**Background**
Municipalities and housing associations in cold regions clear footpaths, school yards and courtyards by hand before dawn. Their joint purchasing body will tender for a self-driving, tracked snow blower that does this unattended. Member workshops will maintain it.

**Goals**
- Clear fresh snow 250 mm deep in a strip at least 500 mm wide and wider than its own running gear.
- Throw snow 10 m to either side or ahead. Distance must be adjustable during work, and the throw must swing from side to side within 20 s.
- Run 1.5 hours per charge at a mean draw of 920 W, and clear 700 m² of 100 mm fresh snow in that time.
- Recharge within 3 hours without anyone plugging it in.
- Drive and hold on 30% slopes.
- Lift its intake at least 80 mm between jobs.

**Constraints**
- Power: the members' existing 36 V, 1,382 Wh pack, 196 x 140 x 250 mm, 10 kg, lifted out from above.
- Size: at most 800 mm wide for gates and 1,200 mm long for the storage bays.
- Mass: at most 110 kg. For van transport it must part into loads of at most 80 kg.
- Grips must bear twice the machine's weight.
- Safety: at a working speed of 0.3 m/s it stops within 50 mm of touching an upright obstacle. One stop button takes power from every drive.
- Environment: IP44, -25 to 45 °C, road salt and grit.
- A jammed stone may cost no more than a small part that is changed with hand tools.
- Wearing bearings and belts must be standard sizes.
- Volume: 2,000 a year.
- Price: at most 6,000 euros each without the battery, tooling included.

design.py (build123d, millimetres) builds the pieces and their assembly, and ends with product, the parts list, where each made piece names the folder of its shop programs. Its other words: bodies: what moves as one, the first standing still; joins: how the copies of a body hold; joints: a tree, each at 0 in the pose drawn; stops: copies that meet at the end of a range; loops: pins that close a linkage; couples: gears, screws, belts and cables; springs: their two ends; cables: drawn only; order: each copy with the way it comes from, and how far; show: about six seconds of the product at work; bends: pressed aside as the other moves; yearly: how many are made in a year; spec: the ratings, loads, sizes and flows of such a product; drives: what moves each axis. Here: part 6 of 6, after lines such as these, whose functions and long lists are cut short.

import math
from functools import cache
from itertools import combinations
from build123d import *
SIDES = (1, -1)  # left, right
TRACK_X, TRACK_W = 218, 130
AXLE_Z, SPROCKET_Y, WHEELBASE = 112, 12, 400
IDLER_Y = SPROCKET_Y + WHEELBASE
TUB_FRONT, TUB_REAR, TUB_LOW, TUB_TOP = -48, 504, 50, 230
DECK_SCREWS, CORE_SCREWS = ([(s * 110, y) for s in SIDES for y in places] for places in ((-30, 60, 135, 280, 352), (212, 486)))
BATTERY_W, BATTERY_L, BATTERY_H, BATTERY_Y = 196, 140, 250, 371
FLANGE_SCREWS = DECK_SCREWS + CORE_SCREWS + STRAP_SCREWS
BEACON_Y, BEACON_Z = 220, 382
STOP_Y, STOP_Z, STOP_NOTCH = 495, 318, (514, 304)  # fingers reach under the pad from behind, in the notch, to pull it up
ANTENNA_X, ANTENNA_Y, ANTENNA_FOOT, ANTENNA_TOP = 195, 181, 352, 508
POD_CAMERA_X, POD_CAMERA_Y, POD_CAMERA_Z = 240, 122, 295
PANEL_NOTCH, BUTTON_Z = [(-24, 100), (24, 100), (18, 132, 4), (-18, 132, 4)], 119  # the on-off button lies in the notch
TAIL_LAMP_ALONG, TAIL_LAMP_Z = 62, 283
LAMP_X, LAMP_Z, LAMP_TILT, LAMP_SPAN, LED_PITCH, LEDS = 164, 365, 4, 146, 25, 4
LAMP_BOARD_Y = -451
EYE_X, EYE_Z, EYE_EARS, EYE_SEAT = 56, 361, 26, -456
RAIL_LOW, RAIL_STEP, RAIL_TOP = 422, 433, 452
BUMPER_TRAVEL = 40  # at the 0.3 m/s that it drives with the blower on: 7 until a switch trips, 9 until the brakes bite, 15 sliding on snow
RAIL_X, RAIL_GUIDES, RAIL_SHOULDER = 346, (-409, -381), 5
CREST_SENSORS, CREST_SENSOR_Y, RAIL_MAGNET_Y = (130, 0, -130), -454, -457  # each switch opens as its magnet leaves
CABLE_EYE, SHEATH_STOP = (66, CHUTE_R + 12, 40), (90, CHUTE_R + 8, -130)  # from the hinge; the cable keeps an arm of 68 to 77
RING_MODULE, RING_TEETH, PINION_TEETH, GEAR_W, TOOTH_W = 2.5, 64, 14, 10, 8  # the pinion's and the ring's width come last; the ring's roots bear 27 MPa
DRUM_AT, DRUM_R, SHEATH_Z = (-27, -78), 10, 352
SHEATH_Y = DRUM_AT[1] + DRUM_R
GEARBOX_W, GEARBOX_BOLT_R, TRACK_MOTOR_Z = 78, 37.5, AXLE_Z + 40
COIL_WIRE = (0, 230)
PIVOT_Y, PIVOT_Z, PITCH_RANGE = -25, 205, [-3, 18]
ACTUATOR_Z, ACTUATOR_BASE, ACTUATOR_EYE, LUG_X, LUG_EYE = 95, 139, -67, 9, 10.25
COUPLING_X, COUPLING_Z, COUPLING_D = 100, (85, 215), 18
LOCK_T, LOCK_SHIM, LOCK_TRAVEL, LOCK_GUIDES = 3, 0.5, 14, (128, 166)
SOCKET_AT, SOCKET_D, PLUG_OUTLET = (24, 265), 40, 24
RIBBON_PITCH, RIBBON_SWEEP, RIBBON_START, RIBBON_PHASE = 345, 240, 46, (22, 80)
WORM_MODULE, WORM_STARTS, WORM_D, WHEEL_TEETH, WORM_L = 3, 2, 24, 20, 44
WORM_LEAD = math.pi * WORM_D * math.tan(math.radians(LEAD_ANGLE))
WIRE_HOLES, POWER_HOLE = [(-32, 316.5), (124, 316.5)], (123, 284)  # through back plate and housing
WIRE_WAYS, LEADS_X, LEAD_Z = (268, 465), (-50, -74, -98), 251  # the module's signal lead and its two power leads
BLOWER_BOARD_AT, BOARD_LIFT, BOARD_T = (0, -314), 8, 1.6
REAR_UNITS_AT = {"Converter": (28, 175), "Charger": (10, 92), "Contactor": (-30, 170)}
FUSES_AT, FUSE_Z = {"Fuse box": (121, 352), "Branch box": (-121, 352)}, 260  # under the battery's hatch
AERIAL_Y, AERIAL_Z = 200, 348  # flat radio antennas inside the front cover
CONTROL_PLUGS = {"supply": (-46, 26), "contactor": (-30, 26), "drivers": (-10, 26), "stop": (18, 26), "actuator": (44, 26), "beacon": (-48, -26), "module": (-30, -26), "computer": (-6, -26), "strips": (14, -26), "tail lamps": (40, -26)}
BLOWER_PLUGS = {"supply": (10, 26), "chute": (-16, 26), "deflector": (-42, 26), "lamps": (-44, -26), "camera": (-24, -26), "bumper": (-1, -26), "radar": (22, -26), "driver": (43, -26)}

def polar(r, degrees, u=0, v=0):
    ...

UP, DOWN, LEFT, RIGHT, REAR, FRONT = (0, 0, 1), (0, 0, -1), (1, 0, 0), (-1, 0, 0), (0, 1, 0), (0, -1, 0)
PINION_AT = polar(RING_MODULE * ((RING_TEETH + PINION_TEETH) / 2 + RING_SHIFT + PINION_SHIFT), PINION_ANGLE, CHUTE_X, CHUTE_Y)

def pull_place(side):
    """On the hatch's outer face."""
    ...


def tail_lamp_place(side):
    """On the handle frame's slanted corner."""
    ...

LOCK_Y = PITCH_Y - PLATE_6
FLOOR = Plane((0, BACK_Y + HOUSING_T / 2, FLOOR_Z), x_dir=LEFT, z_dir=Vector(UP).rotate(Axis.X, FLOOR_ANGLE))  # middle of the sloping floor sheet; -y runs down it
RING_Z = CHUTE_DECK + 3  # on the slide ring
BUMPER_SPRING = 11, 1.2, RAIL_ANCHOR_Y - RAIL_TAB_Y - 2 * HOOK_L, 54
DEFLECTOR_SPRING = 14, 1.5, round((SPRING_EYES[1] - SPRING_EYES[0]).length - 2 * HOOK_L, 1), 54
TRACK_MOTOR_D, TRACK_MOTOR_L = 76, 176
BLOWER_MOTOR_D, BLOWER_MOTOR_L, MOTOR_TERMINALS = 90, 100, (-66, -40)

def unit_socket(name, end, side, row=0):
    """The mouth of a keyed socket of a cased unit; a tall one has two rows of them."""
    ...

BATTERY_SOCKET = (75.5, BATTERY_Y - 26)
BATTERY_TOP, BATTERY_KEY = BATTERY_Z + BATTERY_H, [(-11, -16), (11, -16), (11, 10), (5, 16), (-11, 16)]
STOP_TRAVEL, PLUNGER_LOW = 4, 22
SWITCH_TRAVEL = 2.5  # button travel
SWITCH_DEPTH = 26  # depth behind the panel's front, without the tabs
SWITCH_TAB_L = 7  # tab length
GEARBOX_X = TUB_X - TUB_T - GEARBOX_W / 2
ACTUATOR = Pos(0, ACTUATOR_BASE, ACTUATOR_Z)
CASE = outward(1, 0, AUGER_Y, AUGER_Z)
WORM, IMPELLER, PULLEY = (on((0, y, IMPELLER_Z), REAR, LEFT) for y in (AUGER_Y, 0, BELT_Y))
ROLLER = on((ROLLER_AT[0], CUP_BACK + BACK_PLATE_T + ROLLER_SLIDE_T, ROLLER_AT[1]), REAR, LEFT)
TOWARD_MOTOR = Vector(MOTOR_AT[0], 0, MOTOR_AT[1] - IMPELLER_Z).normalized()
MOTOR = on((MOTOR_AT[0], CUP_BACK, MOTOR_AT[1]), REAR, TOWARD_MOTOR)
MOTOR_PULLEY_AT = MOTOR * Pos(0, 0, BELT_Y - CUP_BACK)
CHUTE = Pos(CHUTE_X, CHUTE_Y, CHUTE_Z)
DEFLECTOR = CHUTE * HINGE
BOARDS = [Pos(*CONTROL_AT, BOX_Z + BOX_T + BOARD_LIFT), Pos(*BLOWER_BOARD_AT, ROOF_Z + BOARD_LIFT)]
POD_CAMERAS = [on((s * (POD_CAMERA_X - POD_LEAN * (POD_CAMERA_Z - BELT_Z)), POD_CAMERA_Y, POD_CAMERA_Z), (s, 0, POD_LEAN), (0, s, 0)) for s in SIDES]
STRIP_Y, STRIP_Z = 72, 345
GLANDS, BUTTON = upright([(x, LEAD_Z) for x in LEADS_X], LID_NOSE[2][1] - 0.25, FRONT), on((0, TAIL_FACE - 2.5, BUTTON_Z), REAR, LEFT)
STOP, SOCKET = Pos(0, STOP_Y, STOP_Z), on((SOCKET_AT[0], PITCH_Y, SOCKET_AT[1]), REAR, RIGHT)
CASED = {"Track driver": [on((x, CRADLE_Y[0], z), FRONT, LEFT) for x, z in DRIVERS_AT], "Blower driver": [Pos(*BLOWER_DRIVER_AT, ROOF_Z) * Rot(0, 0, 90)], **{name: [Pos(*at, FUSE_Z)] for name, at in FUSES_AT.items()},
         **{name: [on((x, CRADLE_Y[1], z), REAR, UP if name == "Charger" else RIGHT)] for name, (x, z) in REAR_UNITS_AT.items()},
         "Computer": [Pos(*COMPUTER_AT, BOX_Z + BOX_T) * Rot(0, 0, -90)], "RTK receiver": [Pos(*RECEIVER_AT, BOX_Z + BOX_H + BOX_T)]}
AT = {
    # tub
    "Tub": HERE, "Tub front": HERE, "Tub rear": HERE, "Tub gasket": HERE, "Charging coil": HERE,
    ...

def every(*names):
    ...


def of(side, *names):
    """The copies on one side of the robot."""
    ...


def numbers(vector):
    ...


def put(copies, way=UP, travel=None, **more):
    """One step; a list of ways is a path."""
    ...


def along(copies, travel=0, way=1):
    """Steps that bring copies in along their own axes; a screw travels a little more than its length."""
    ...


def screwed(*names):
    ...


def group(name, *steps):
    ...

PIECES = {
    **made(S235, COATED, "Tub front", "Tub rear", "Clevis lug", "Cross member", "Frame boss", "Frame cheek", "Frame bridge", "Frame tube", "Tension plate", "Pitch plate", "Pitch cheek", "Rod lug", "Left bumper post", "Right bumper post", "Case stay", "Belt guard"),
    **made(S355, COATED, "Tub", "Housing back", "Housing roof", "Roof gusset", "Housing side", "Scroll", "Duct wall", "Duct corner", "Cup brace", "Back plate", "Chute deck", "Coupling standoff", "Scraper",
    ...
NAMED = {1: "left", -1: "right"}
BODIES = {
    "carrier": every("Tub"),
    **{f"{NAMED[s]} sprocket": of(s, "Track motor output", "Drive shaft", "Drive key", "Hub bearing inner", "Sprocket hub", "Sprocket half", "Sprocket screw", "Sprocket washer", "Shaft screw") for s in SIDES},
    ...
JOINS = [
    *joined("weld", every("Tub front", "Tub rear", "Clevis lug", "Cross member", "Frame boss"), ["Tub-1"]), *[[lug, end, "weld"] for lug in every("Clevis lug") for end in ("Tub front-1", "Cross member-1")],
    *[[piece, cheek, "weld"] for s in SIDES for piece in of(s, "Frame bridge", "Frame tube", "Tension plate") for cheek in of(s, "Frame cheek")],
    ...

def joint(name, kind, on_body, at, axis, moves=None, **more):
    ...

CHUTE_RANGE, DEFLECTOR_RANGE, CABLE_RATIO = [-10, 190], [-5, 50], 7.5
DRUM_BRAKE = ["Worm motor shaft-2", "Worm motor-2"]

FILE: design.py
JOINTS = [
    *[joint(f"{NAMED[s]} track", "hinge", "carrier", (s * TRACK_X, SPROCKET_Y, AXLE_Z), LEFT, f"{NAMED[s]} sprocket") for s in SIDES],
    *[joint(f"{NAMED[s]} idler", "hinge", "carrier", (s * TRACK_X, IDLER_Y, AXLE_Z), LEFT) for s in SIDES],
    joint("pitch", "hinge", "carrier", (0, PIVOT_Y, PIVOT_Z), RIGHT, "module", range=PITCH_RANGE),
    joint("actuator", "hinge", "carrier", ACTUATOR.position, RIGHT, range=[-1, 5]),  # as it lies while it carries the blower, at the rear end of its slot
    joint("actuator rod", "slide", "actuator", ACTUATOR.position, FRONT, range=[-6, 33], holds_by=every("Actuator rod", "Actuator")),
    joint("belt roller", "hinge", "module", ROLLER.position, FRONT),
    joint("impeller", "hinge", "module", PULLEY.position, FRONT), joint("blower rotor", "hinge", "module", MOTOR_PULLEY_AT.position, FRONT), joint("auger", "hinge", "module", CASE.position, LEFT),
    joint("chute", "hinge", "module", CHUTE.position, DOWN, range=CHUTE_RANGE), joint("chute pinion", "hinge", "module", (*PINION_AT, RING_Z), DOWN),
    joint("deflector", "hinge", "chute", DEFLECTOR.position, REAR, range=DEFLECTOR_RANGE, holds_by=DRUM_BRAKE), joint("cable drum", "hinge", "module", (*DRUM_AT, SHEATH_Z), UP, holds_by=DRUM_BRAKE),
    joint("bumper", "slide", "module", (0, RAIL_GUIDES[0], RAIL_LOW), REAR, range=[0, BUMPER_TRAVEL]),
    joint("stop pad", "slide", "carrier", STOP.position, DOWN, range=[0, STOP_TRAVEL], holds_by=["Stop plunger-1", "Stop switch-1"]),
    joint("power button", "slide", "carrier", BUTTON.position, FRONT, range=[0, SWITCH_TRAVEL], holds_by=["Power button-1", "Power switch-1"]),
    *[joint(f"{NAMED[s]} lock", "slide", "module", (s * COUPLING_X, LOCK_Y, LOCK_GUIDES[0]), UP, range=[0, LOCK_TRAVEL], holds_by=[of(s, "Lock shim")[0], *of(s, "Module lock")]) for s in SIDES],
]


def wheel(side, name, hub_steps):
    return group(f"{NAMED[side]} {name.lower()}", hub_steps, along(of(side, f"{name} half"), 45), along(of(side, f"{name} screw")))


def rings(name, k):
    return [f"{name} bearing inner-{k}", f"{name} bearing outer-{k}"]


def side_groups(s):
    """What is built aside for one side of the robot."""
    name, k, out, side = NAMED[s], 1 if s > 0 else 2, Vector(s, 0, 0), NAMED[s].title()
    spacers = of(s, "Idler spacer")
    return [
        *group(f"{name} shaft", put(of(s, "Drive shaft")), put(rings("Hub", 2 * k - 1), -out, 80), put(rings("Hub", 2 * k), out, 80)),
        *group(f"{name} hub", put(of(s, "Drive hub")), put(f"@{name} shaft", -out, 125), put(of(s, "Hub circlip"), -out, 70), put(of(s, "Hub seal"), out, 62), put(of(s, "Drive key"), (0, s, 0), 12)),
        *wheel(s, "Sprocket", put(of(s, "Sprocket hub"))),
        *wheel(s, "Idler", put(of(s, "Idler hub")) + put(rings("Idler", 2 * k - 1), out, 20) + put(spacers[0], -out, 40) + put(rings("Idler", 2 * k), -out, 20) + along(spacers[1:], 20)),
        *group(f"{name} track frame", put(of(s, "Frame bridge")), put(of(s, "Frame cheek"), UP, 150), put(of(s, "Frame tube"), DOWN, 140), put(of(s, "Tension plate"), DOWN, 140),
               put(of(s, "Track slide"), DOWN, 30), along(of(s, "Slide screw")),
               put(of(s, "Limiter nut"), DOWN, 110), put(of(s, "Tension bolt"), [(0, -62, 0), (0, 0, -10)]), put(of(s, "Tension yoke"), REAR, 150), put(f"@{name} idler", REAR, 130), put(of(s, "Yoke shim"), REAR, 130),
               put(of(s, "Idler axle"), -out, 112), along(of(s, "Axle washer"), 16), along(of(s, "Axle nut"), 14)),
        *group(f"{name} track", put(of(s, "Track cord")), put(of(s, "Track"), in_place="poured")),  # the rubber is pressed and cured round the ply
        *group(f"{name} pod", put(f"{side} pod-1"), put(of(s, "Pod camera", "Pod camera glass"), [-Plane(POD_CAMERAS[k - 1]).z_dir * 12, (0, 0, -50)]), put(of(s, "Antenna"), UP, 16), put(of(s, "Antenna nut"), DOWN, 90)),
        *group(f"{name} auger", put(of(s, "Auger tube")), put(of(s, "Auger spoke"), out, 250), *[put(ribbon, out, 250, lead=s * RIBBON_PITCH, at=numbers(CASE.position)) for ribbon in every(f"{side} ribbon")]),
        *group(f"{name} side", put(of(s, "Housing side")), along(of(s, "Post nut", "Skid nut", "Side nut"), 8)),
        *group(f"{name} lamp", put(of(s, "Lamp board")), along(of(s, "Lamp optic"), 10)),
    ]


def carrier_side(s):
    out = Vector(s, 0, 0)
    return [*put(f"@{NAMED[s]} sprocket", out, 70), *along(of(s, "Sprocket washer"), 22), *along(of(s, "Shaft screw")), *put(f"@{NAMED[s]} track frame", REAR, 480), *along(of(s, "Frame bolt")),
            *put(f"@{NAMED[s]} track", in_place="wound"), *along(of(s, "Plate standoff"), 20), *put(of(s, "Track plate"), out, 10), *along(of(s, "Plate screw"))]


def module_side(s):
    out, side = Vector(s, 0, 0), NAMED[s].title()
    return [*put(f"{side} side cover-1", out, 20), *along(of(s, "Side screw")), *put(f"{side} inset-1", out, 10), *along(of(s, "Post spacer"), 18),
            *put(f"{side} bumper post-1", out, 20), *along(of(s, "Post screw")),
            *put(f"{side} post trim-1", out, 45), *along(of(s, "Trim screw"))]


def under_core(at):
    """How far a spacer slides along y to come out from under the handles' core."""
    return math.copysign(30, BATTERY_Y - at[1])


ORDER = [
    *side_groups(1), *side_groups(-1),
    *group("tub's end", put("Tub rear-1"), along(every("Rear nut"), 8)),
    *group("front wall", put("Front battery wall-1"), put(every("Cradle nut")[:2], UP, 160), along(every("Unit stud")[:4], 16, -1), along(every("Track driver"), 20), along(every("Unit nut")[:4], 12)),
    *group("rear wall", put("Rear battery wall-1"), put(every("Cradle nut")[2:], UP, 160), along(every("Unit stud")[4:], 16, -1), along(every(*REAR_UNITS_AT), 20), along(every("Unit nut")[4:], 12)),
    *[step for s in SIDES for step in group(f"{NAMED[s]} strap post", put(of(s, "Strap post")), along(of(s, "Strap nut"), 8))],
    *group("pitch frame", put("Pitch plate-1"), put(every("Pitch cheek", "Rod lug"), REAR, 20), along(every("Pivot bush"), 12, -1), along(every("Coupling shaft"), 28), along(every("Coupling nut"), 20)),
    *group("handle frame", put("Handle frame-1"), along(every("Tail lamp", "Rear camera"), 14)),
    *group("tray", put("Body tray-1"), along(every("Gland"), 12), along(every("Gland nut"), 12, -1), put(every("Pod standoff"), UP, 10), screwed("Standoff screw"),
           put("Handle core-1", UP, 70), put("@handle frame", UP, 70), screwed("Handle screw")),  # the three come off the tub as one
    *group("electronics lid", put("Electronics lid-1"), along(every("Lid nut"), 8), put("RTK receiver-1", UP, 10), along(of(-1, "Computer screw"))),
    *group("rear cover", put("Rear cover-1"), along(every("Power switch", "Power button"), 40), along(["Power nut-1"], 36, -1)),
    *group("electronics", put("Electronics box-1"), along(every("Box nut"), 8), put("Computer-1", UP, 60), along(of(1, "Computer screw")), along(of(1, "Board standoff"), 65), put("Control board-1", UP, 55), along(of(1, "Board screw"))),
    *group("front cover", put("Front cover-1"), put(every("Left light strip", "Right light strip"), UP, 30), *[put(of(s, "LED strip", "Radio antenna"), [(-s * 10, 0, 0), (0, 0, -90)]) for s in SIDES], put(of(1, "Shelf magnet"), UP, 30),
           put("Beacon-1", UP, 20), put("Beacon nut-1", DOWN, 120)),
    *group("rear cap", put("Rear cap-1"), put(of(-1, "Shelf magnet"), UP, 30), put(every("Stop switch", "Stop plunger"), UP, 80), put("Stop switch nut-1", DOWN, 50),
           put("Pad bracket-1", UP, 30), screwed("Plunger screw"), put("Stop pad-1", UP, 30), screwed("Pad screw")),
    *group("hatch", put("Battery hatch-1"), put(every("Hatch magnet"), DOWN, 100), *[put(of(s, "Hatch pull"), [pull_place(s).z_dir * -8, (0, 0, -80)]) for s in SIDES]),
    *group("carrier", put("Tub-1"), *[put([nut for nut, at in zip(every("Flange nut"), FLANGE_SCREWS) if at[0] * s > 0], [(0, 0, -3), (-s * 22, 0, 0), (0, 0, 20)]) for s in SIDES],
           put("Tub front-1", FRONT, 10), put("Cross member-1", REAR, 310), put(every("Floor nut"), UP, 190), put("@tub's end", REAR, 14), put(every("Clevis lug"), UP, 190), along(every("Frame boss"), 10), put("Charging coil-1", DOWN, 10), screwed("Coil screw"),
           put(every("Actuator", "Actuator rod"), [(0, 45, 16), (0, 0, 170)], turn={"at": [0, TUB_FRONT, ACTUATOR_Z], "axis": list(LEFT), "angle": 20}), put("Actuator pin-1", [(40, 0, 0), (0, 0, 150)]), put("Actuator clip-1", UP, 150), put("Rod apron-1", FRONT, 30),
           *[put(of(s, "Track motor", "Track motor output"), [(-s * 21.5, 0, 0), (0, 0, 180)]) + put(f"@{NAMED[s]} hub", (s, 0, 0), 65) for s in SIDES], screwed("Hub screw"),
           put(["@front wall", "@rear wall"], UP, 190), screwed("Cradle screw"), put("Battery pad-1", UP, 190),
           put("@pitch frame", FRONT, 60), along(every("Pivot screw"), 32), *[put(of(s, "Pivot nut"), [(-s * 34, 0, 0), (0, 0, 45)]) for s in SIDES], put("Actuator pin-2", [(40, 0, 0), (0, 0, 160)]), put("Actuator clip-2", UP, 160),
           along(["Rear grommet-1"], 10), put("Tub gasket-1", UP, 10), put("@tray", UP, 20), along([sleeve for sleeve, at in zip(every("Deck sleeve"), FLANGE_SCREWS) if at not in CORE_SCREWS], 45, -1),
           *[put(sleeve, [(0, 0, 7), (0, under_core(at), 0), (0, 0, 70)]) for sleeve, at in zip(every("Deck sleeve"), FLANGE_SCREWS) if at in CORE_SCREWS],
           *[put(spacer, [(0, under_core(at), 0), (0, 0, 70)]) for spacer, at in zip(every("Core spacer"), CORE_SCREWS)], screwed("Deck screw", "Core screw"),
           put(["@left strap post", "@right strap post"], UP, 90), *[put(of(s, "Strap screw"), [(0, 0, 22), (s * 18, 0, 0), (0, 0, 90)]) for s in SIDES], put(every(*FUSES_AT), UP, 50), screwed("Fuse screw"),
           put("@electronics", UP, 60), screwed("Box screw"), put("@electronics lid", UP, 60), screwed("Lid screw"),
           put("@front cover", UP, 90), put("@rear cap", [(0, -4, 0), (0, 0, 50)]), screwed("Tab screw"), put(["@left pod", "@right pod"], UP, 130), screwed("Pod screw"),
           put("@rear cover", REAR, 50), screwed("Rear screw"), put("Rear panel-1", REAR, 10), screwed("Panel screw"), carrier_side(1), carrier_side(-1)),
    *group("back plate", put("Back plate-1"), along(every("Cup stud", "Slide stud"), 24, -1)),
    *group("roller", put("Roller slide-1"), along(["Roller stud-1"], 28, -1), put(every("Roller sleeve", "Belt roller"), REAR, 26), along(["Roller nut-1"], 8)),
    *group("worm", put("Worm shaft-1"), put(rings("Worm", 1), REAR, 220)),
    *group("case cover", put("Case cover-1"), put("Auger bush-1", RIGHT, 18), put("Auger seal-1", LEFT, 8), put("Case O-ring-1", in_place="opened"), along(["Filler plug-1"], 12)),
    *group("auger shaft", put("Auger shaft-1"), put("Wheel key-1", REAR, 10)),
    *group("impeller", put("Impeller hub-1"), *[along([vane], 60, -1) for vane in every("Impeller vane")], put("Impeller disc-1", REAR, 10)),
    *group("rotors", put("Gear case-1"), put("Auger bush-2", LEFT, 65), put("Auger seal-2", RIGHT, 8), put(rings("Nose", 1), REAR, 112), put("Worm wheel-1", LEFT, 50),
           put("@worm", REAR, 112, lead=round(-WORM_LEAD, 3), at=numbers(WORM.position)), put("Worm circlip-1", REAR, 205), put("Worm seal-1", REAR, 200), put("Nose cap-1", FRONT, 8),
           put("@auger shaft", LEFT, 340), put("@case cover", LEFT, 290), put("Case stay-1", LEFT, 280), screwed("Case screw"),
           *[put(f"@{NAMED[s]} auger", (s, 0, 0), 265) + put([f"Flange unit-{k}", f"Flange unit ring-{k}"], (s, 0, 0), 26) for k, s in enumerate(SIDES, 1)], along(every("Shear pin"), 36), put(every("Cotter"), in_place="opened"),
           put("@impeller", REAR, 130), put("Impeller pin-1", LEFT, 36)),
    *group("blower motor", put(every("Blower motor", "Blower motor shaft")), put("Motor key-1", TOWARD_MOTOR, 10)),
    *group("coupling plate", put("Coupling plate-1"), put(every("Module lock"), FRONT, 10), along(every("Lock shim"), 10), along(every("Lock washer"), 10), along(every("Lock screw"), 18), put("Module socket-1", REAR, 30), put("Socket nut-1", FRONT, 24)),
    *group("fascia", put("Fascia-1"), put(every("Left lamp lens", "Right lamp lens"), REAR, 25), put(["@left lamp", "@right lamp"], REAR, 20), screwed("Lamp screw"), put(every("Camera", "Camera glass"), REAR, 25),
           put("Radar-1", REAR, 25), screwed("Eye screw"), put(every("Bumper switch"), [(0, 0, -3), (0, 20, 0)])),
    *group("ring", put("Chute ring-1"), along(every("Ring insert"), 12)),
    *group("rail", put("Bumper rail-1"), put(every("Rail insert", "Rail magnet"), DOWN, 24), along(every("Rail screw")[4:], 26)),
    *group("deflector", put("Deflector-1"), along(["Spring bracket-2", "Cheek washer-1"], 10), along(every("Bracket screw")[2:]), along(every("Bracket nut")[2:], 10)),
    *group("chute", put("Chute-1"), put("Chute trim-1", RIGHT, 20), along(["Spring bracket-1"], 10), along(every("Bracket screw")[:2]), along(every("Bracket nut")[:2], 10),
           put("@deflector", [Plane(DEFLECTOR).x_dir * -14, Plane(DEFLECTOR).z_dir * 40]), along(["Hinge pin-1"], 45), put("Hinge clip-1", -Plane(DEFLECTOR).x_dir, 14),
           put("Deflector spring-1", -Plane(DEFLECTOR).x_dir, 20)),
    *put("Housing back-1"), *put("Housing roof-1", FRONT, 20), *along(every("Roof nut", "Board nut"), 8), *along(every("Driver stud"), 16, -1), *put(every("Roof gusset"), UP, 110), *[step for s in SIDES for step in put(f"@{NAMED[s]} side", (s, 0, 0), 10)],
    *put("Scroll-1", REAR, 10), *put("Duct wall-1", REAR, 110), *put(every("Cup brace"), REAR, 110), *put("@back plate", REAR, 10), *[step for corner, way in zip(every("Duct corner"), SIDES) for step in put(corner, [(-12, -way * 12, 0), (0, 0, 100)])],
    *put("Chute deck-1", UP, 30), *along(every("Coupling standoff"), 80),
    *put("Belt guard-1", REAR, 10), *along(every("Plate grommet", "Roof grommet", "Power grommet"), 10),

    *put(["Flange unit-3", "Flange unit ring-3"], FRONT, 340), *along(every("Cup nut"), 14), *put("Scraper-1", [FLOOR.z_dir * 5, (0, -260, 0)]), *screwed("Scraper screw"), *along(every("Scraper nut"), 14),
    *put(every("Skid"), DOWN, 60), *along(every("Skid washer"), 10), *screwed("Skid screw"), *put("@rotors", FRONT, 370), *screwed("Housing screw"),
    *[step for s in SIDES for step in put(of(s, "Housing nut"), [(-s * 11, 0, 0), (0, 0, 45), (s * 11, 0, 0), (0, -170, 0)])],
    *screwed("Grub screw", "Stay screw"), *along(every("Stay nut"), 14),
    *put("@blower motor", TOWARD_MOTOR, 130), *screwed("Motor screw"), *put("Pulley key-1", LEFT, 12), *put(["Impeller pulley-1", "Motor pulley-1"], REAR, 70),
    *put("@roller", REAR, 60), *put("Belt-1", in_place="wound"), *along(every("Slide washer"), 12), *along(every("Slide nut"), 12), *along(every("Pulley washer"), 55), *screwed("Pulley screw"),
    *[step for k in (1, 2) for step in put([f"Worm motor-{k}", f"Worm motor shaft-{k}"], [(0, 0, -16), (0, 70, 0)])], *screwed("Worm motor screw"),
    *put("@coupling plate", REAR, 70), *screwed("Coupling screw"), *put("Cable drum-1", UP, 30), *screwed("Drum screw"), *put("Slide ring-1", UP, 30), *put("Chute pinion-1", UP, 30), *put("@ring", UP, 30),
    *put("Ring retainer-1", UP, 30), *screwed("Retainer screw"), *put("Blower driver-1", UP, 60), *along(every("Driver nut"), 12), *along(of(-1, "Board standoff"), 55), *put("Blower board-1", UP, 50), *along(of(-1, "Board screw")),
    *put("@fascia", FRONT, 40), *screwed("Fascia screw"), *module_side(1), *module_side(-1),
    *put("Blower cover-1", UP, 450), *screwed("Cover screw"), *put("Service hatch-1", UP, 70), *screwed("Hatch screw"),
    *put(every("Bumper spring"), UP, 20), *put("@rail", UP, 30), *put(every("Rail washer"), DOWN, 2), *along(every("Rail screw")[:4], 16),
    *put("@chute", UP, 110), *screwed("Chute screw"), *put("Diverter-1", [(0, 0, 5), (120, 0, 0)]), *screwed("Diverter screw"),
    *put("@carrier", REAR, 60, aside={lock: [0, 0, LOCK_TRAVEL] for lock in every("Module lock")}), *put("Module plug-1", [(0, 14, 0), (0, 30, 40), (0, 0, 100)]), *put("Hood-1", UP, 100), *screwed("Hood screw"),
    *put("Battery-1", UP, 340), *put("Battery strap-1", UP, 160), *screwed("Battery screw"), *put("Battery plug-1", UP, 100), *put("@hatch", UP, 120),
]


def cable(d, body, *way, finish="black rubber", radius=0):
    """A cable through corner points, rounded to its bending radius; a body's name carries the points after it."""
    corners = []
    for stop in way:
        body = stop if isinstance(stop, str) else body
        corners += [] if isinstance(stop, str) else [(body, Vector(stop))]
    legs = [b - a for (_, a), (_, b) in zip(corners, corners[1:])]
    wish = [0] + [max(radius, 4 * d) * math.tan(math.radians(a.get_angle(b)) / 2) + d / 2 for a, b in zip(legs, legs[1:])] + [0]
    share = [min(1, 0.98 * leg.length / (wish[k] + wish[k + 1] or 1)) for k, leg in enumerate(legs)]
    cut = [w * min(share[max(k - 1, 0):k + 1]) for k, w in enumerate(wish)]
    through = []
    for k, leg in enumerate(legs):
        ends = [(corners[k][0], corners[k][1] + leg.normalized() * cut[k]), (corners[k + 1][0], corners[k + 1][1] - leg.normalized() * cut[k + 1])]
        ends = ends if (ends[1][1] - ends[0][1]).length > d / 2 else ends[:1] if k == 0 else ends[1:] if k == len(legs) - 1 else [(ends[1][0], (ends[0][1] + ends[1][1]) / 2)]
        turn = math.radians(legs[k - 1].get_angle(leg)) if k else 0
        if turn > 1 and corners[k - 1][0] == corners[k][0] == corners[k + 1][0]:  # the middle of a sharp bend
            before, after = legs[k - 1].normalized(), leg.normalized()
            through.append([corners[k][0], [round(v, 1) for v in corners[k][1] + (after - before).normalized() * (cut[k] * math.tan(turn / 4))], numbers((before + after).normalized())])
        through += [[name, [round(v, 1) for v in point], numbers(leg.normalized())] for name, point in ends]
    return {"d": d, "finish": finish, "through": through}


def port(name, end, side, lead, k=0, row=0):
    """The mouth of a cased unit's socket, and a point this far before it."""
    mouth = unit_socket(name, end, side, row)
    return [(CASED[name][k] * Pos(mouth + (0, end * out, 0))).position for out in (0, lead)]


def plug(name, rise, shift=0, board=0):
    """A plug on the control board or the blower board, and a point this far above it."""
    u, v = (CONTROL_PLUGS, BLOWER_PLUGS)[board][name]
    return [(BOARDS[board] * Pos(u + shift, v, BOARD_T + up)).position for up in (0, rise)]


def on_deflector(x, y, z):
    return (DEFLECTOR * Pos(x, y, z)).position


RED = "#c0281e rubber"


def side_cables(s):
    k, lamp = 0 if s > 0 else 1, tail_lamp_place(s)
    return [
        cable(10, "carrier", *port("Track driver", 1, s, 35.5, k, 1), (s * GEARBOX_X, 140, 226), (s * GEARBOX_X, 140, TRACK_MOTOR_Z + TRACK_MOTOR_D / 2)),
        cable(4, "carrier", *plug("drivers", 14, 2.5 * s), (s * 2.5 - 10, 254, 294), (s * 56, 277, 290), (s * 60, 277, 226), *port("Track driver", 1, s, 16, k)[::-1]),
        cable(3, "carrier", *port("RTK receiver", 1, s, 14), (s * 141, 167, 337), (s * 141, 167, 256), (s * 186, 170, 260), (s * ANTENNA_X, ANTENNA_Y, 300), (s * ANTENNA_X, ANTENNA_Y, ANTENNA_FOOT - 12)),
        cable(4, "carrier", *port("Computer", s, -s, 93), (s * 138, 123, 255), (s * 196, 123, 258), (s * 198, POD_CAMERA_Y, POD_CAMERA_Z), (POD_CAMERAS[k] * Pos(0, 0, -22)).position),
        cable(3, "carrier", *port("Computer", s, -s, 82, row=1), (s * 127, 140, AERIAL_Z), (AT["Radio antenna"][k] * Pos(-38, 0, 1.6)).position),
        cable(3, "carrier", *plug("strips", 38, 2 * s), (s * 76, 108, 310), (s * 122, 108, 308), (s * 122, 108, STRIP_Z), (AT["LED strip"][k] * Pos(36, 0, 3)).position),
        cable(3, "carrier", *plug("tail lamps", 32, 2 * s), (s * 76, 186, 308), (s * 139, 186, 304), (s * 139, 245, 300), (s * 139, 262, 246), (s * 139, 432, 246), (s * 160, 438, 250), (s * 160, 440, TAIL_LAMP_Z),
              lamp.from_local_coords((0, 0, -14)), lamp.origin),
        cable(3, "module", *plug("lamps", 27, 2 * s, 1), (s * 84, -416, 343), (s * 104, -429, 350), (s * LAMP_X, -429, LAMP_Z), (s * LAMP_X, LAMP_BOARD_Y + BOARD_T, LAMP_Z)),
        cable(2.5, "module", *plug("bumper", 30, 3 * s, 1), (s * 4, -440, 362), (s * 4, -440, 396), (s * CREST_SENSORS[0], CREST_SENSOR_Y, 398), (AT["Bumper switch"][1 - s] * Pos(0, 0, 5)).position),
    ]


def through_wall(k, dz=0):
    """From the belt bay through back plate and housing to the roof."""
    u, z = WIRE_HOLES[k]
    return [(u, y, z + dz) for y in (-102, -250)]


def module_lead(d, k, dz, *way, **more):
    """On through its gland to the module's plug; the quarter ellipse between them takes up the blower's pitch, and never bends on less than 3.5 diameters."""
    gland, outlet = Vector(LEADS_X[k], 2, LEAD_Z), (SOCKET * Pos(PLUG_OUTLET, 0, 23)).position + (0, 0, dz)
    lead, span = cable(d, "carrier", *way, (gland.X, 100, LEAD_Z), gland, **more), outlet - gland
    for body, angle in (("carrier", 30), ("module", 60), ("module", 90)):
        c, s = polar(1, angle)
        at, on = Vector(span.X * (1 - c), span.Y * s, span.Z * s * s), Vector(span.X * s, span.Y * c, 2 * span.Z * s * c)
        lead["through"].append([body, [round(v, 1) for v in gland + at], numbers(on.normalized())])
    return lead


def blower_feed(row, **more):
    """From the module's socket to the blower driver."""
    (x, z), dz = POWER_HOLE, 9.4 * row - 4.7
    return cable(9, "module", (SOCKET_AT[0] + 19, -103, SOCKET_AT[1] + dz), (x + 3, -103, z + dz), (x + 3, -150, z + dz), (146, -215, z + dz), (146, -262, 306 + 11 * row), *port("Blower driver", -1, 1, 58, row=row)[::-1], **more)


def motor_lead(d, terminal, side, row):
    """From the blower driver to the front of the motor's terminal box, in a bow round the edge of the housing's back."""
    x, start = -151 - 9 * (side < 0), (MOTOR * Pos(*terminal, MOTOR_TERMINALS[0])).position
    return cable(d, "module", *port("Blower driver", 1, side, -88 - x, row=row), (x, -325, 316 + 13 * row), (x, -236, 240 + 14 * row + 8 * (side < 0)), start + (0, -14, 0), start)


# The sheath of the deflector's pull cable, with a loop for the chute's turn
SHEATH = cable(5, "module", (9, SHEATH_Y, SHEATH_Z), (42, SHEATH_Y, SHEATH_Z), (56, -80, 450), "chute", (58, -88, 524), (-8, -96, 524), (-8, -104, 446),
               *[on_deflector(*Vector(SHEATH_STOP) - (0, 0, below)) for below in (60, 2)], radius=30)

# Rails
#   36 V, 70 A rated, 153 A peak: battery -> 175 A plug -> 125 A main fuse -> contactor (150 A) -> branch box, in 25 mm2 singles
#     80 A fuse -> 16 mm2 singles -> module plug (125 A) -> blower driver (47 A rated, 90 A peak) -> three 10 mm2 phases
#     two 25 A fuses -> 2 x 2.5 mm2 -> track drivers (10 A rated, 30 A peak each) -> 3 x 2.5 mm2
#   36 V, 10 A fuse -> 2 x 1 mm2 -> converter, which the on-off button enables; off, the contactor is open and nothing draws current
#   24 V, 10 A: converter -> control board; from there the computer, and by the module's signal lead the blower board
#   24 V, 4 A, motor rail: from the control board through the stop switch -> the bridges of pitch actuator, chute and deflector
#   42 V, 15 A: coil -> receiver -> 2 x 2.5 mm2 -> 20 A fuse -> battery
# Loads
#   Stop switch: one contact in the contactor's coil, which cuts blower and tracks and drops the brakes; the other in the motor rail, which cuts the other three drives
#   Track motors: phases, Hall sensors, encoder and brake in one cable from each track driver, which switches the brake; CAN from the control board
#   Pitch actuator (3 A) and its potentiometer: bridge on the control board. Beacon, LED strips, tail lamps: its low-side switches
#   RTK antennas: coax to the receiver; receiver, side and rear cameras: USB to the computer; radio antennas: coax to the computer
#   Front camera: its video pair runs by blower board, signal lead and control board to the computer
#   Blower motor: phases, and Hall sensors with thermistor, from the blower driver, which brakes it; CAN from the blower board
#   Chute and deflector motors and their encoders: two bridges on the blower board, limited to 0.58 and 0.43 A to spare teeth and cable
#   Lamp boards, camera, radar and the three bumper switches: plugs on the blower board
# But for the singles, one cable holds the live and the return core, and the plugs at its ends aren't drawn
CABLES = [
    *[cable(10, "carrier", (BATTERY_SOCKET[0] + 7 * s, BATTERY_SOCKET[1] - 21, BATTERY_TOP + 14), (BATTERY_SOCKET[0] + 7 * s, 276 - 4 * s, BATTERY_TOP + 14), *port("Fuse box", -1, s, 38 + 4 * s)[::-1], finish=finish)
      for s, finish in ((-1, RED), (1, "black rubber"))],
    cable(10, "carrier", *port("Fuse box", 1, -1, 72, row=1), *port("Contactor", 1, -1, 91)[::-1], finish=RED),
    cable(10, "carrier", *port("Contactor", 1, 1, 91), *port("Branch box", 1, 1, 69, row=1)[::-1], finish=RED),
    cable(10, "carrier", *port("Fuse box", 1, 1, 83, row=1), *port("Branch box", 1, -1, 83, row=1)[::-1]),
    cable(8, "carrier", *port("Branch box", -1, 1, 43, row=1), (-28, 271, 262), *port("Track driver", 1, 1, 20, 1, 1)[::-1]),
    cable(8, "carrier", *port("Branch box", -1, -1, 54, row=1), (-60, 260, 280), (28, 262, 250), *port("Track driver", 1, -1, 20, 0, 1)[::-1]),
    module_lead(9, 1, 0, *port("Branch box", -1, 1, 20), (-96, 246, 249), (-96, 170, 249), finish=RED),
    module_lead(9, 2, -10, *port("Branch box", -1, -1, 20), (-124, 246, 249), (-124, 170, 249)),
    module_lead(6, 0, 10, *plug("module", 22), (-120, 176, 302), (-120, 162, 261), (-70, 140, 261)),
    cable(6, "carrier", *port("Fuse box", 1, 1, 10), (116, 428, 252), (116, 469, 250), (44, 469, 250), *port("Converter", 1, -1, 14)[::-1]),
    cable(6, "carrier", (*COIL_WIRE, TUB_LOW + 6), (*COIL_WIRE, 80), (-110, COIL_WIRE[1], 80), *port("Charger", -1, -1, 95)[::-1]),
    cable(8, "carrier", *port("Fuse box", 1, -1, 69), (66, 459, 252), *port("Charger", 1, 1, 31)[::-1]),
    cable(6, "carrier", *port("Converter", 1, 1, 10), (12, 472, 250), (-111, 472, 248), (-111, 294, 247), (-46, 294, 250), (-46, 294, 301), *plug("supply", 21)[::-1]),
    cable(4, "carrier", *plug("contactor", 19), (-30, 284, 299), (-30, 284, 256), (-111, 284, 255), (-111, 449, 255), (-56, 449, 255), (-54, 470, 246), (-48, 474, 228), *port("Contactor", 1, 1, 10, row=1)[::-1]),
    cable(6, "carrier", *plug("stop", 21), (18, 291, 301), (70, 291, 250), (110, 291, 248), (110, 449, 245), (70, 449, 245), (40, 449, 277), (40, STOP_Y, 281), (10, STOP_Y, 281)),
    cable(3, "carrier", (BUTTON * Pos(0, 0, -SWITCH_DEPTH - SWITCH_TAB_L)).position, (0, 492, BUTTON_Z), (12, 478, 128), *port("Converter", -1, 1, 14)[::-1]),
    cable(5, "carrier", *plug("actuator", 17), (44, 268, 297), (44, 268, 214), (0, 200, 205), "actuator", (0, ACTUATOR_BASE - 51, 195), (0, ACTUATOR_BASE - 51, ACTUATOR_Z + 61)),
    cable(3, "carrier", *port("Computer", 1, 1, 70), (115, 100, 258), (134, 150, 250), (134, 428, 250), (156, 434, 256), (156, 436, 276), (156, 490, 276), (120, 530, TAIL_LAMP_Z), (90, 544, TAIL_LAMP_Z), (6, 544, TAIL_LAMP_Z)),
    cable(4, "carrier", *plug("computer", 22), (-72, 152, 302), *port("Computer", -1, -1, 27, row=1)[::-1]),
    cable(3, "carrier", *port("RTK receiver", -1, 1, 14), (126, 68, 337), *port("Computer", 1, 1, 81, row=1)[::-1]),
    cable(3, "carrier", *plug("beacon", 12), (-132, 158, 292), (-132, 158, 352), (0, BEACON_Y, 352), (0, BEACON_Y, BEACON_Z - 12)),
    blower_feed(0), blower_feed(1, finish=RED),
    *[motor_lead(*lead) for lead in ((7, (-13, -50), 1, 0), (7, (0, -50), 1, 1), (7, (13, -50), -1, 1), (5, (4, -58), -1, 0))],
    cable(5, "module", (SOCKET_AT[0] + 14, -106, SOCKET_AT[1] + 13), (60, -104, 300), *through_wall(1, -2.2), (104, -272, 322), *plug("supply", 18, 0, 1)[::-1]),
    cable(4, "module", (40, -97.9, 318), (40, -113, 319), *through_wall(1, 2.6), (100, -262, 325), (20, -268, 327), *plug("chute", 14, 0, 1)[::-1]),
    cable(4, "module", (WIRE_HOLES[0][0], DRUM_AT[1] - 20, WIRE_HOLES[0][1]), through_wall(0)[1], (-42, -268, 329), *plug("deflector", 13, 0, 1)[::-1]),
    cable(4, "module", *plug("driver", 34, 0, 1), (104, -395.5, 362), *port("Blower driver", -1, -1, 16, row=1)[::-1]),
    *[cable(4, "module", *plug(name, 32, 0, 1), (s * EYE_X, -410, EYE_Z), (s * EYE_X, EYE_SEAT + 24, EYE_Z)) for name, s in (("camera", -1), ("radar", 1))],
    cable(2.5, "module", *plug("bumper", 30, 0, 1), (0, -440, 362), (0, CREST_SENSOR_Y, 392), (AT["Bumper switch"][1] * Pos(0, 0, 5)).position),
    *side_cables(1), *side_cables(-1),
    SHEATH, {"d": 1.5, "finish": "steel", "through": [["cable drum", [DRUM_AT[0], SHEATH_Y, SHEATH_Z], list(LEFT)], *SHEATH["through"],
                                                      ["deflector", numbers(on_deflector(*CABLE_EYE)), numbers(Plane(DEFLECTOR).z_dir)]]},
]


def spring_ends(name, k, length, first, second):
    return {"copy": f"{name}-{k + 1}", "from": [first, numbers(AT[name][k].position)], "to": [second, numbers((AT[name][k] * Pos(0, 0, length)).position)]}


product = {
    "name": "Tracked two-stage snow blower robot",
    "yearly": 2000,
    "pieces": PIECES,
    "bodies": BODIES,
    "joins": JOINS,
    "joints": JOINTS,
    "loops": [{"between": ["actuator rod", "module"], "at": [0, ACTUATOR_EYE, ACTUATOR_Z], "axis": list(LEFT)}],
    "stops": [*[{"joint": "bumper", "at": at, "between": [screw, "Left bumper post-1"]} for at, screw in zip((0, BUMPER_TRAVEL), every("Rail screw"))],
              *[{"joint": f"{NAMED[s]} lock", "at": at, "between": [*of(s, "Module lock"), of(s, "Lock screw")[0]]} for s in SIDES for at in (0, LOCK_TRAVEL)]],
    "couples": [
        *[{"follows": f"{NAMED[s]} idler", "drive": f"{NAMED[s]} track", "between": list(halves), "belt": of(s, "Track")[0]} for s in SIDES for halves in zip(of(s, "Idler half"), of(s, "Sprocket half"))],
        {"follows": "blower rotor", "drive": "impeller", "between": ["Motor pulley-1", "Impeller pulley-1"], "belt": "Belt-1"},
        {"follows": "belt roller", "drive": "impeller", "between": ["Belt roller-1", "Impeller pulley-1"], "belt": "Belt-1", "crossed": True},
        {"follows": "auger", "drive": "impeller", "ratio": WORM_STARTS / WHEEL_TEETH, "between": ["Worm wheel-1", "Worm shaft-1"]},
        {"follows": "chute pinion", "drive": "chute", "ratio": -RING_TEETH / PINION_TEETH, "between": ["Chute pinion-1", "Chute ring-1"]},
        {"follows": "cable drum", "drive": "deflector", "ratio": CABLE_RATIO, "cable": True},  # the mean: the cable's arm changes by a tenth over the range
    ],
    "bends": [["Rod apron-1", "Actuator rod-1"]],
    "springs": [*[spring_ends("Bumper spring", k, BUMPER_SPRING[2], "module", "bumper") for k in (0, 1)], spring_ends("Deflector spring", 0, DEFLECTOR_SPRING[2], "chute", "deflector")],
    "drives": [
        *[{"joint": f"{NAMED[s]} track", "by": of(s, "Track motor", "Track motor output"), "rated": 34, "peak": 60, "speed": 300, "brake": True} for s in SIDES],
        {"joint": "pitch", "by": every("Actuator", "Actuator rod"), "rated": 240, "peak": 245, "speed": 3.6, "brake": True},
        {"joint": "impeller", "by": every("Blower motor", "Blower motor shaft"), "rated": 10, "peak": 20, "speed": 7750},
        {"joint": "chute", "by": ["Worm motor-1", "Worm motor shaft-1"], "rated": 13, "peak": 14, "speed": 11, "brake": True},
        {"joint": "deflector", "by": ["Worm motor-2", "Worm motor shaft-2"], "rated": 10, "peak": 12, "speed": 6.4, "brake": True},
    ],
    "cables": CABLES,
    "order": ORDER,
    "show": [
        {"light": True, "seconds": 0.4},
        {"move": {"pitch": PITCH_RANGE[1], "left track": 120, "right track": 120}, "seconds": 1},
        {"move": {"pitch": 0, "left track": 240, "right track": 240}, "seconds": 1},
        {"move": {"impeller": 2700, "chute": 180, "deflector": 45, "left track": 480, "right track": 480}, "seconds": 2, "steady": True},
        {"move": {"impeller": 5400, "chute": 0, "deflector": 0, "left track": 720, "right track": 720}, "seconds": 2, "steady": True},
    ],
    "spec": {"size": [1060, 720, None], "grams": 96000, "volts": 36, "watts": 920, "run_hours": 1.5, "ip": 44, "celsius": [-25, 45], "hot": {"Battery-1": 45}},
}
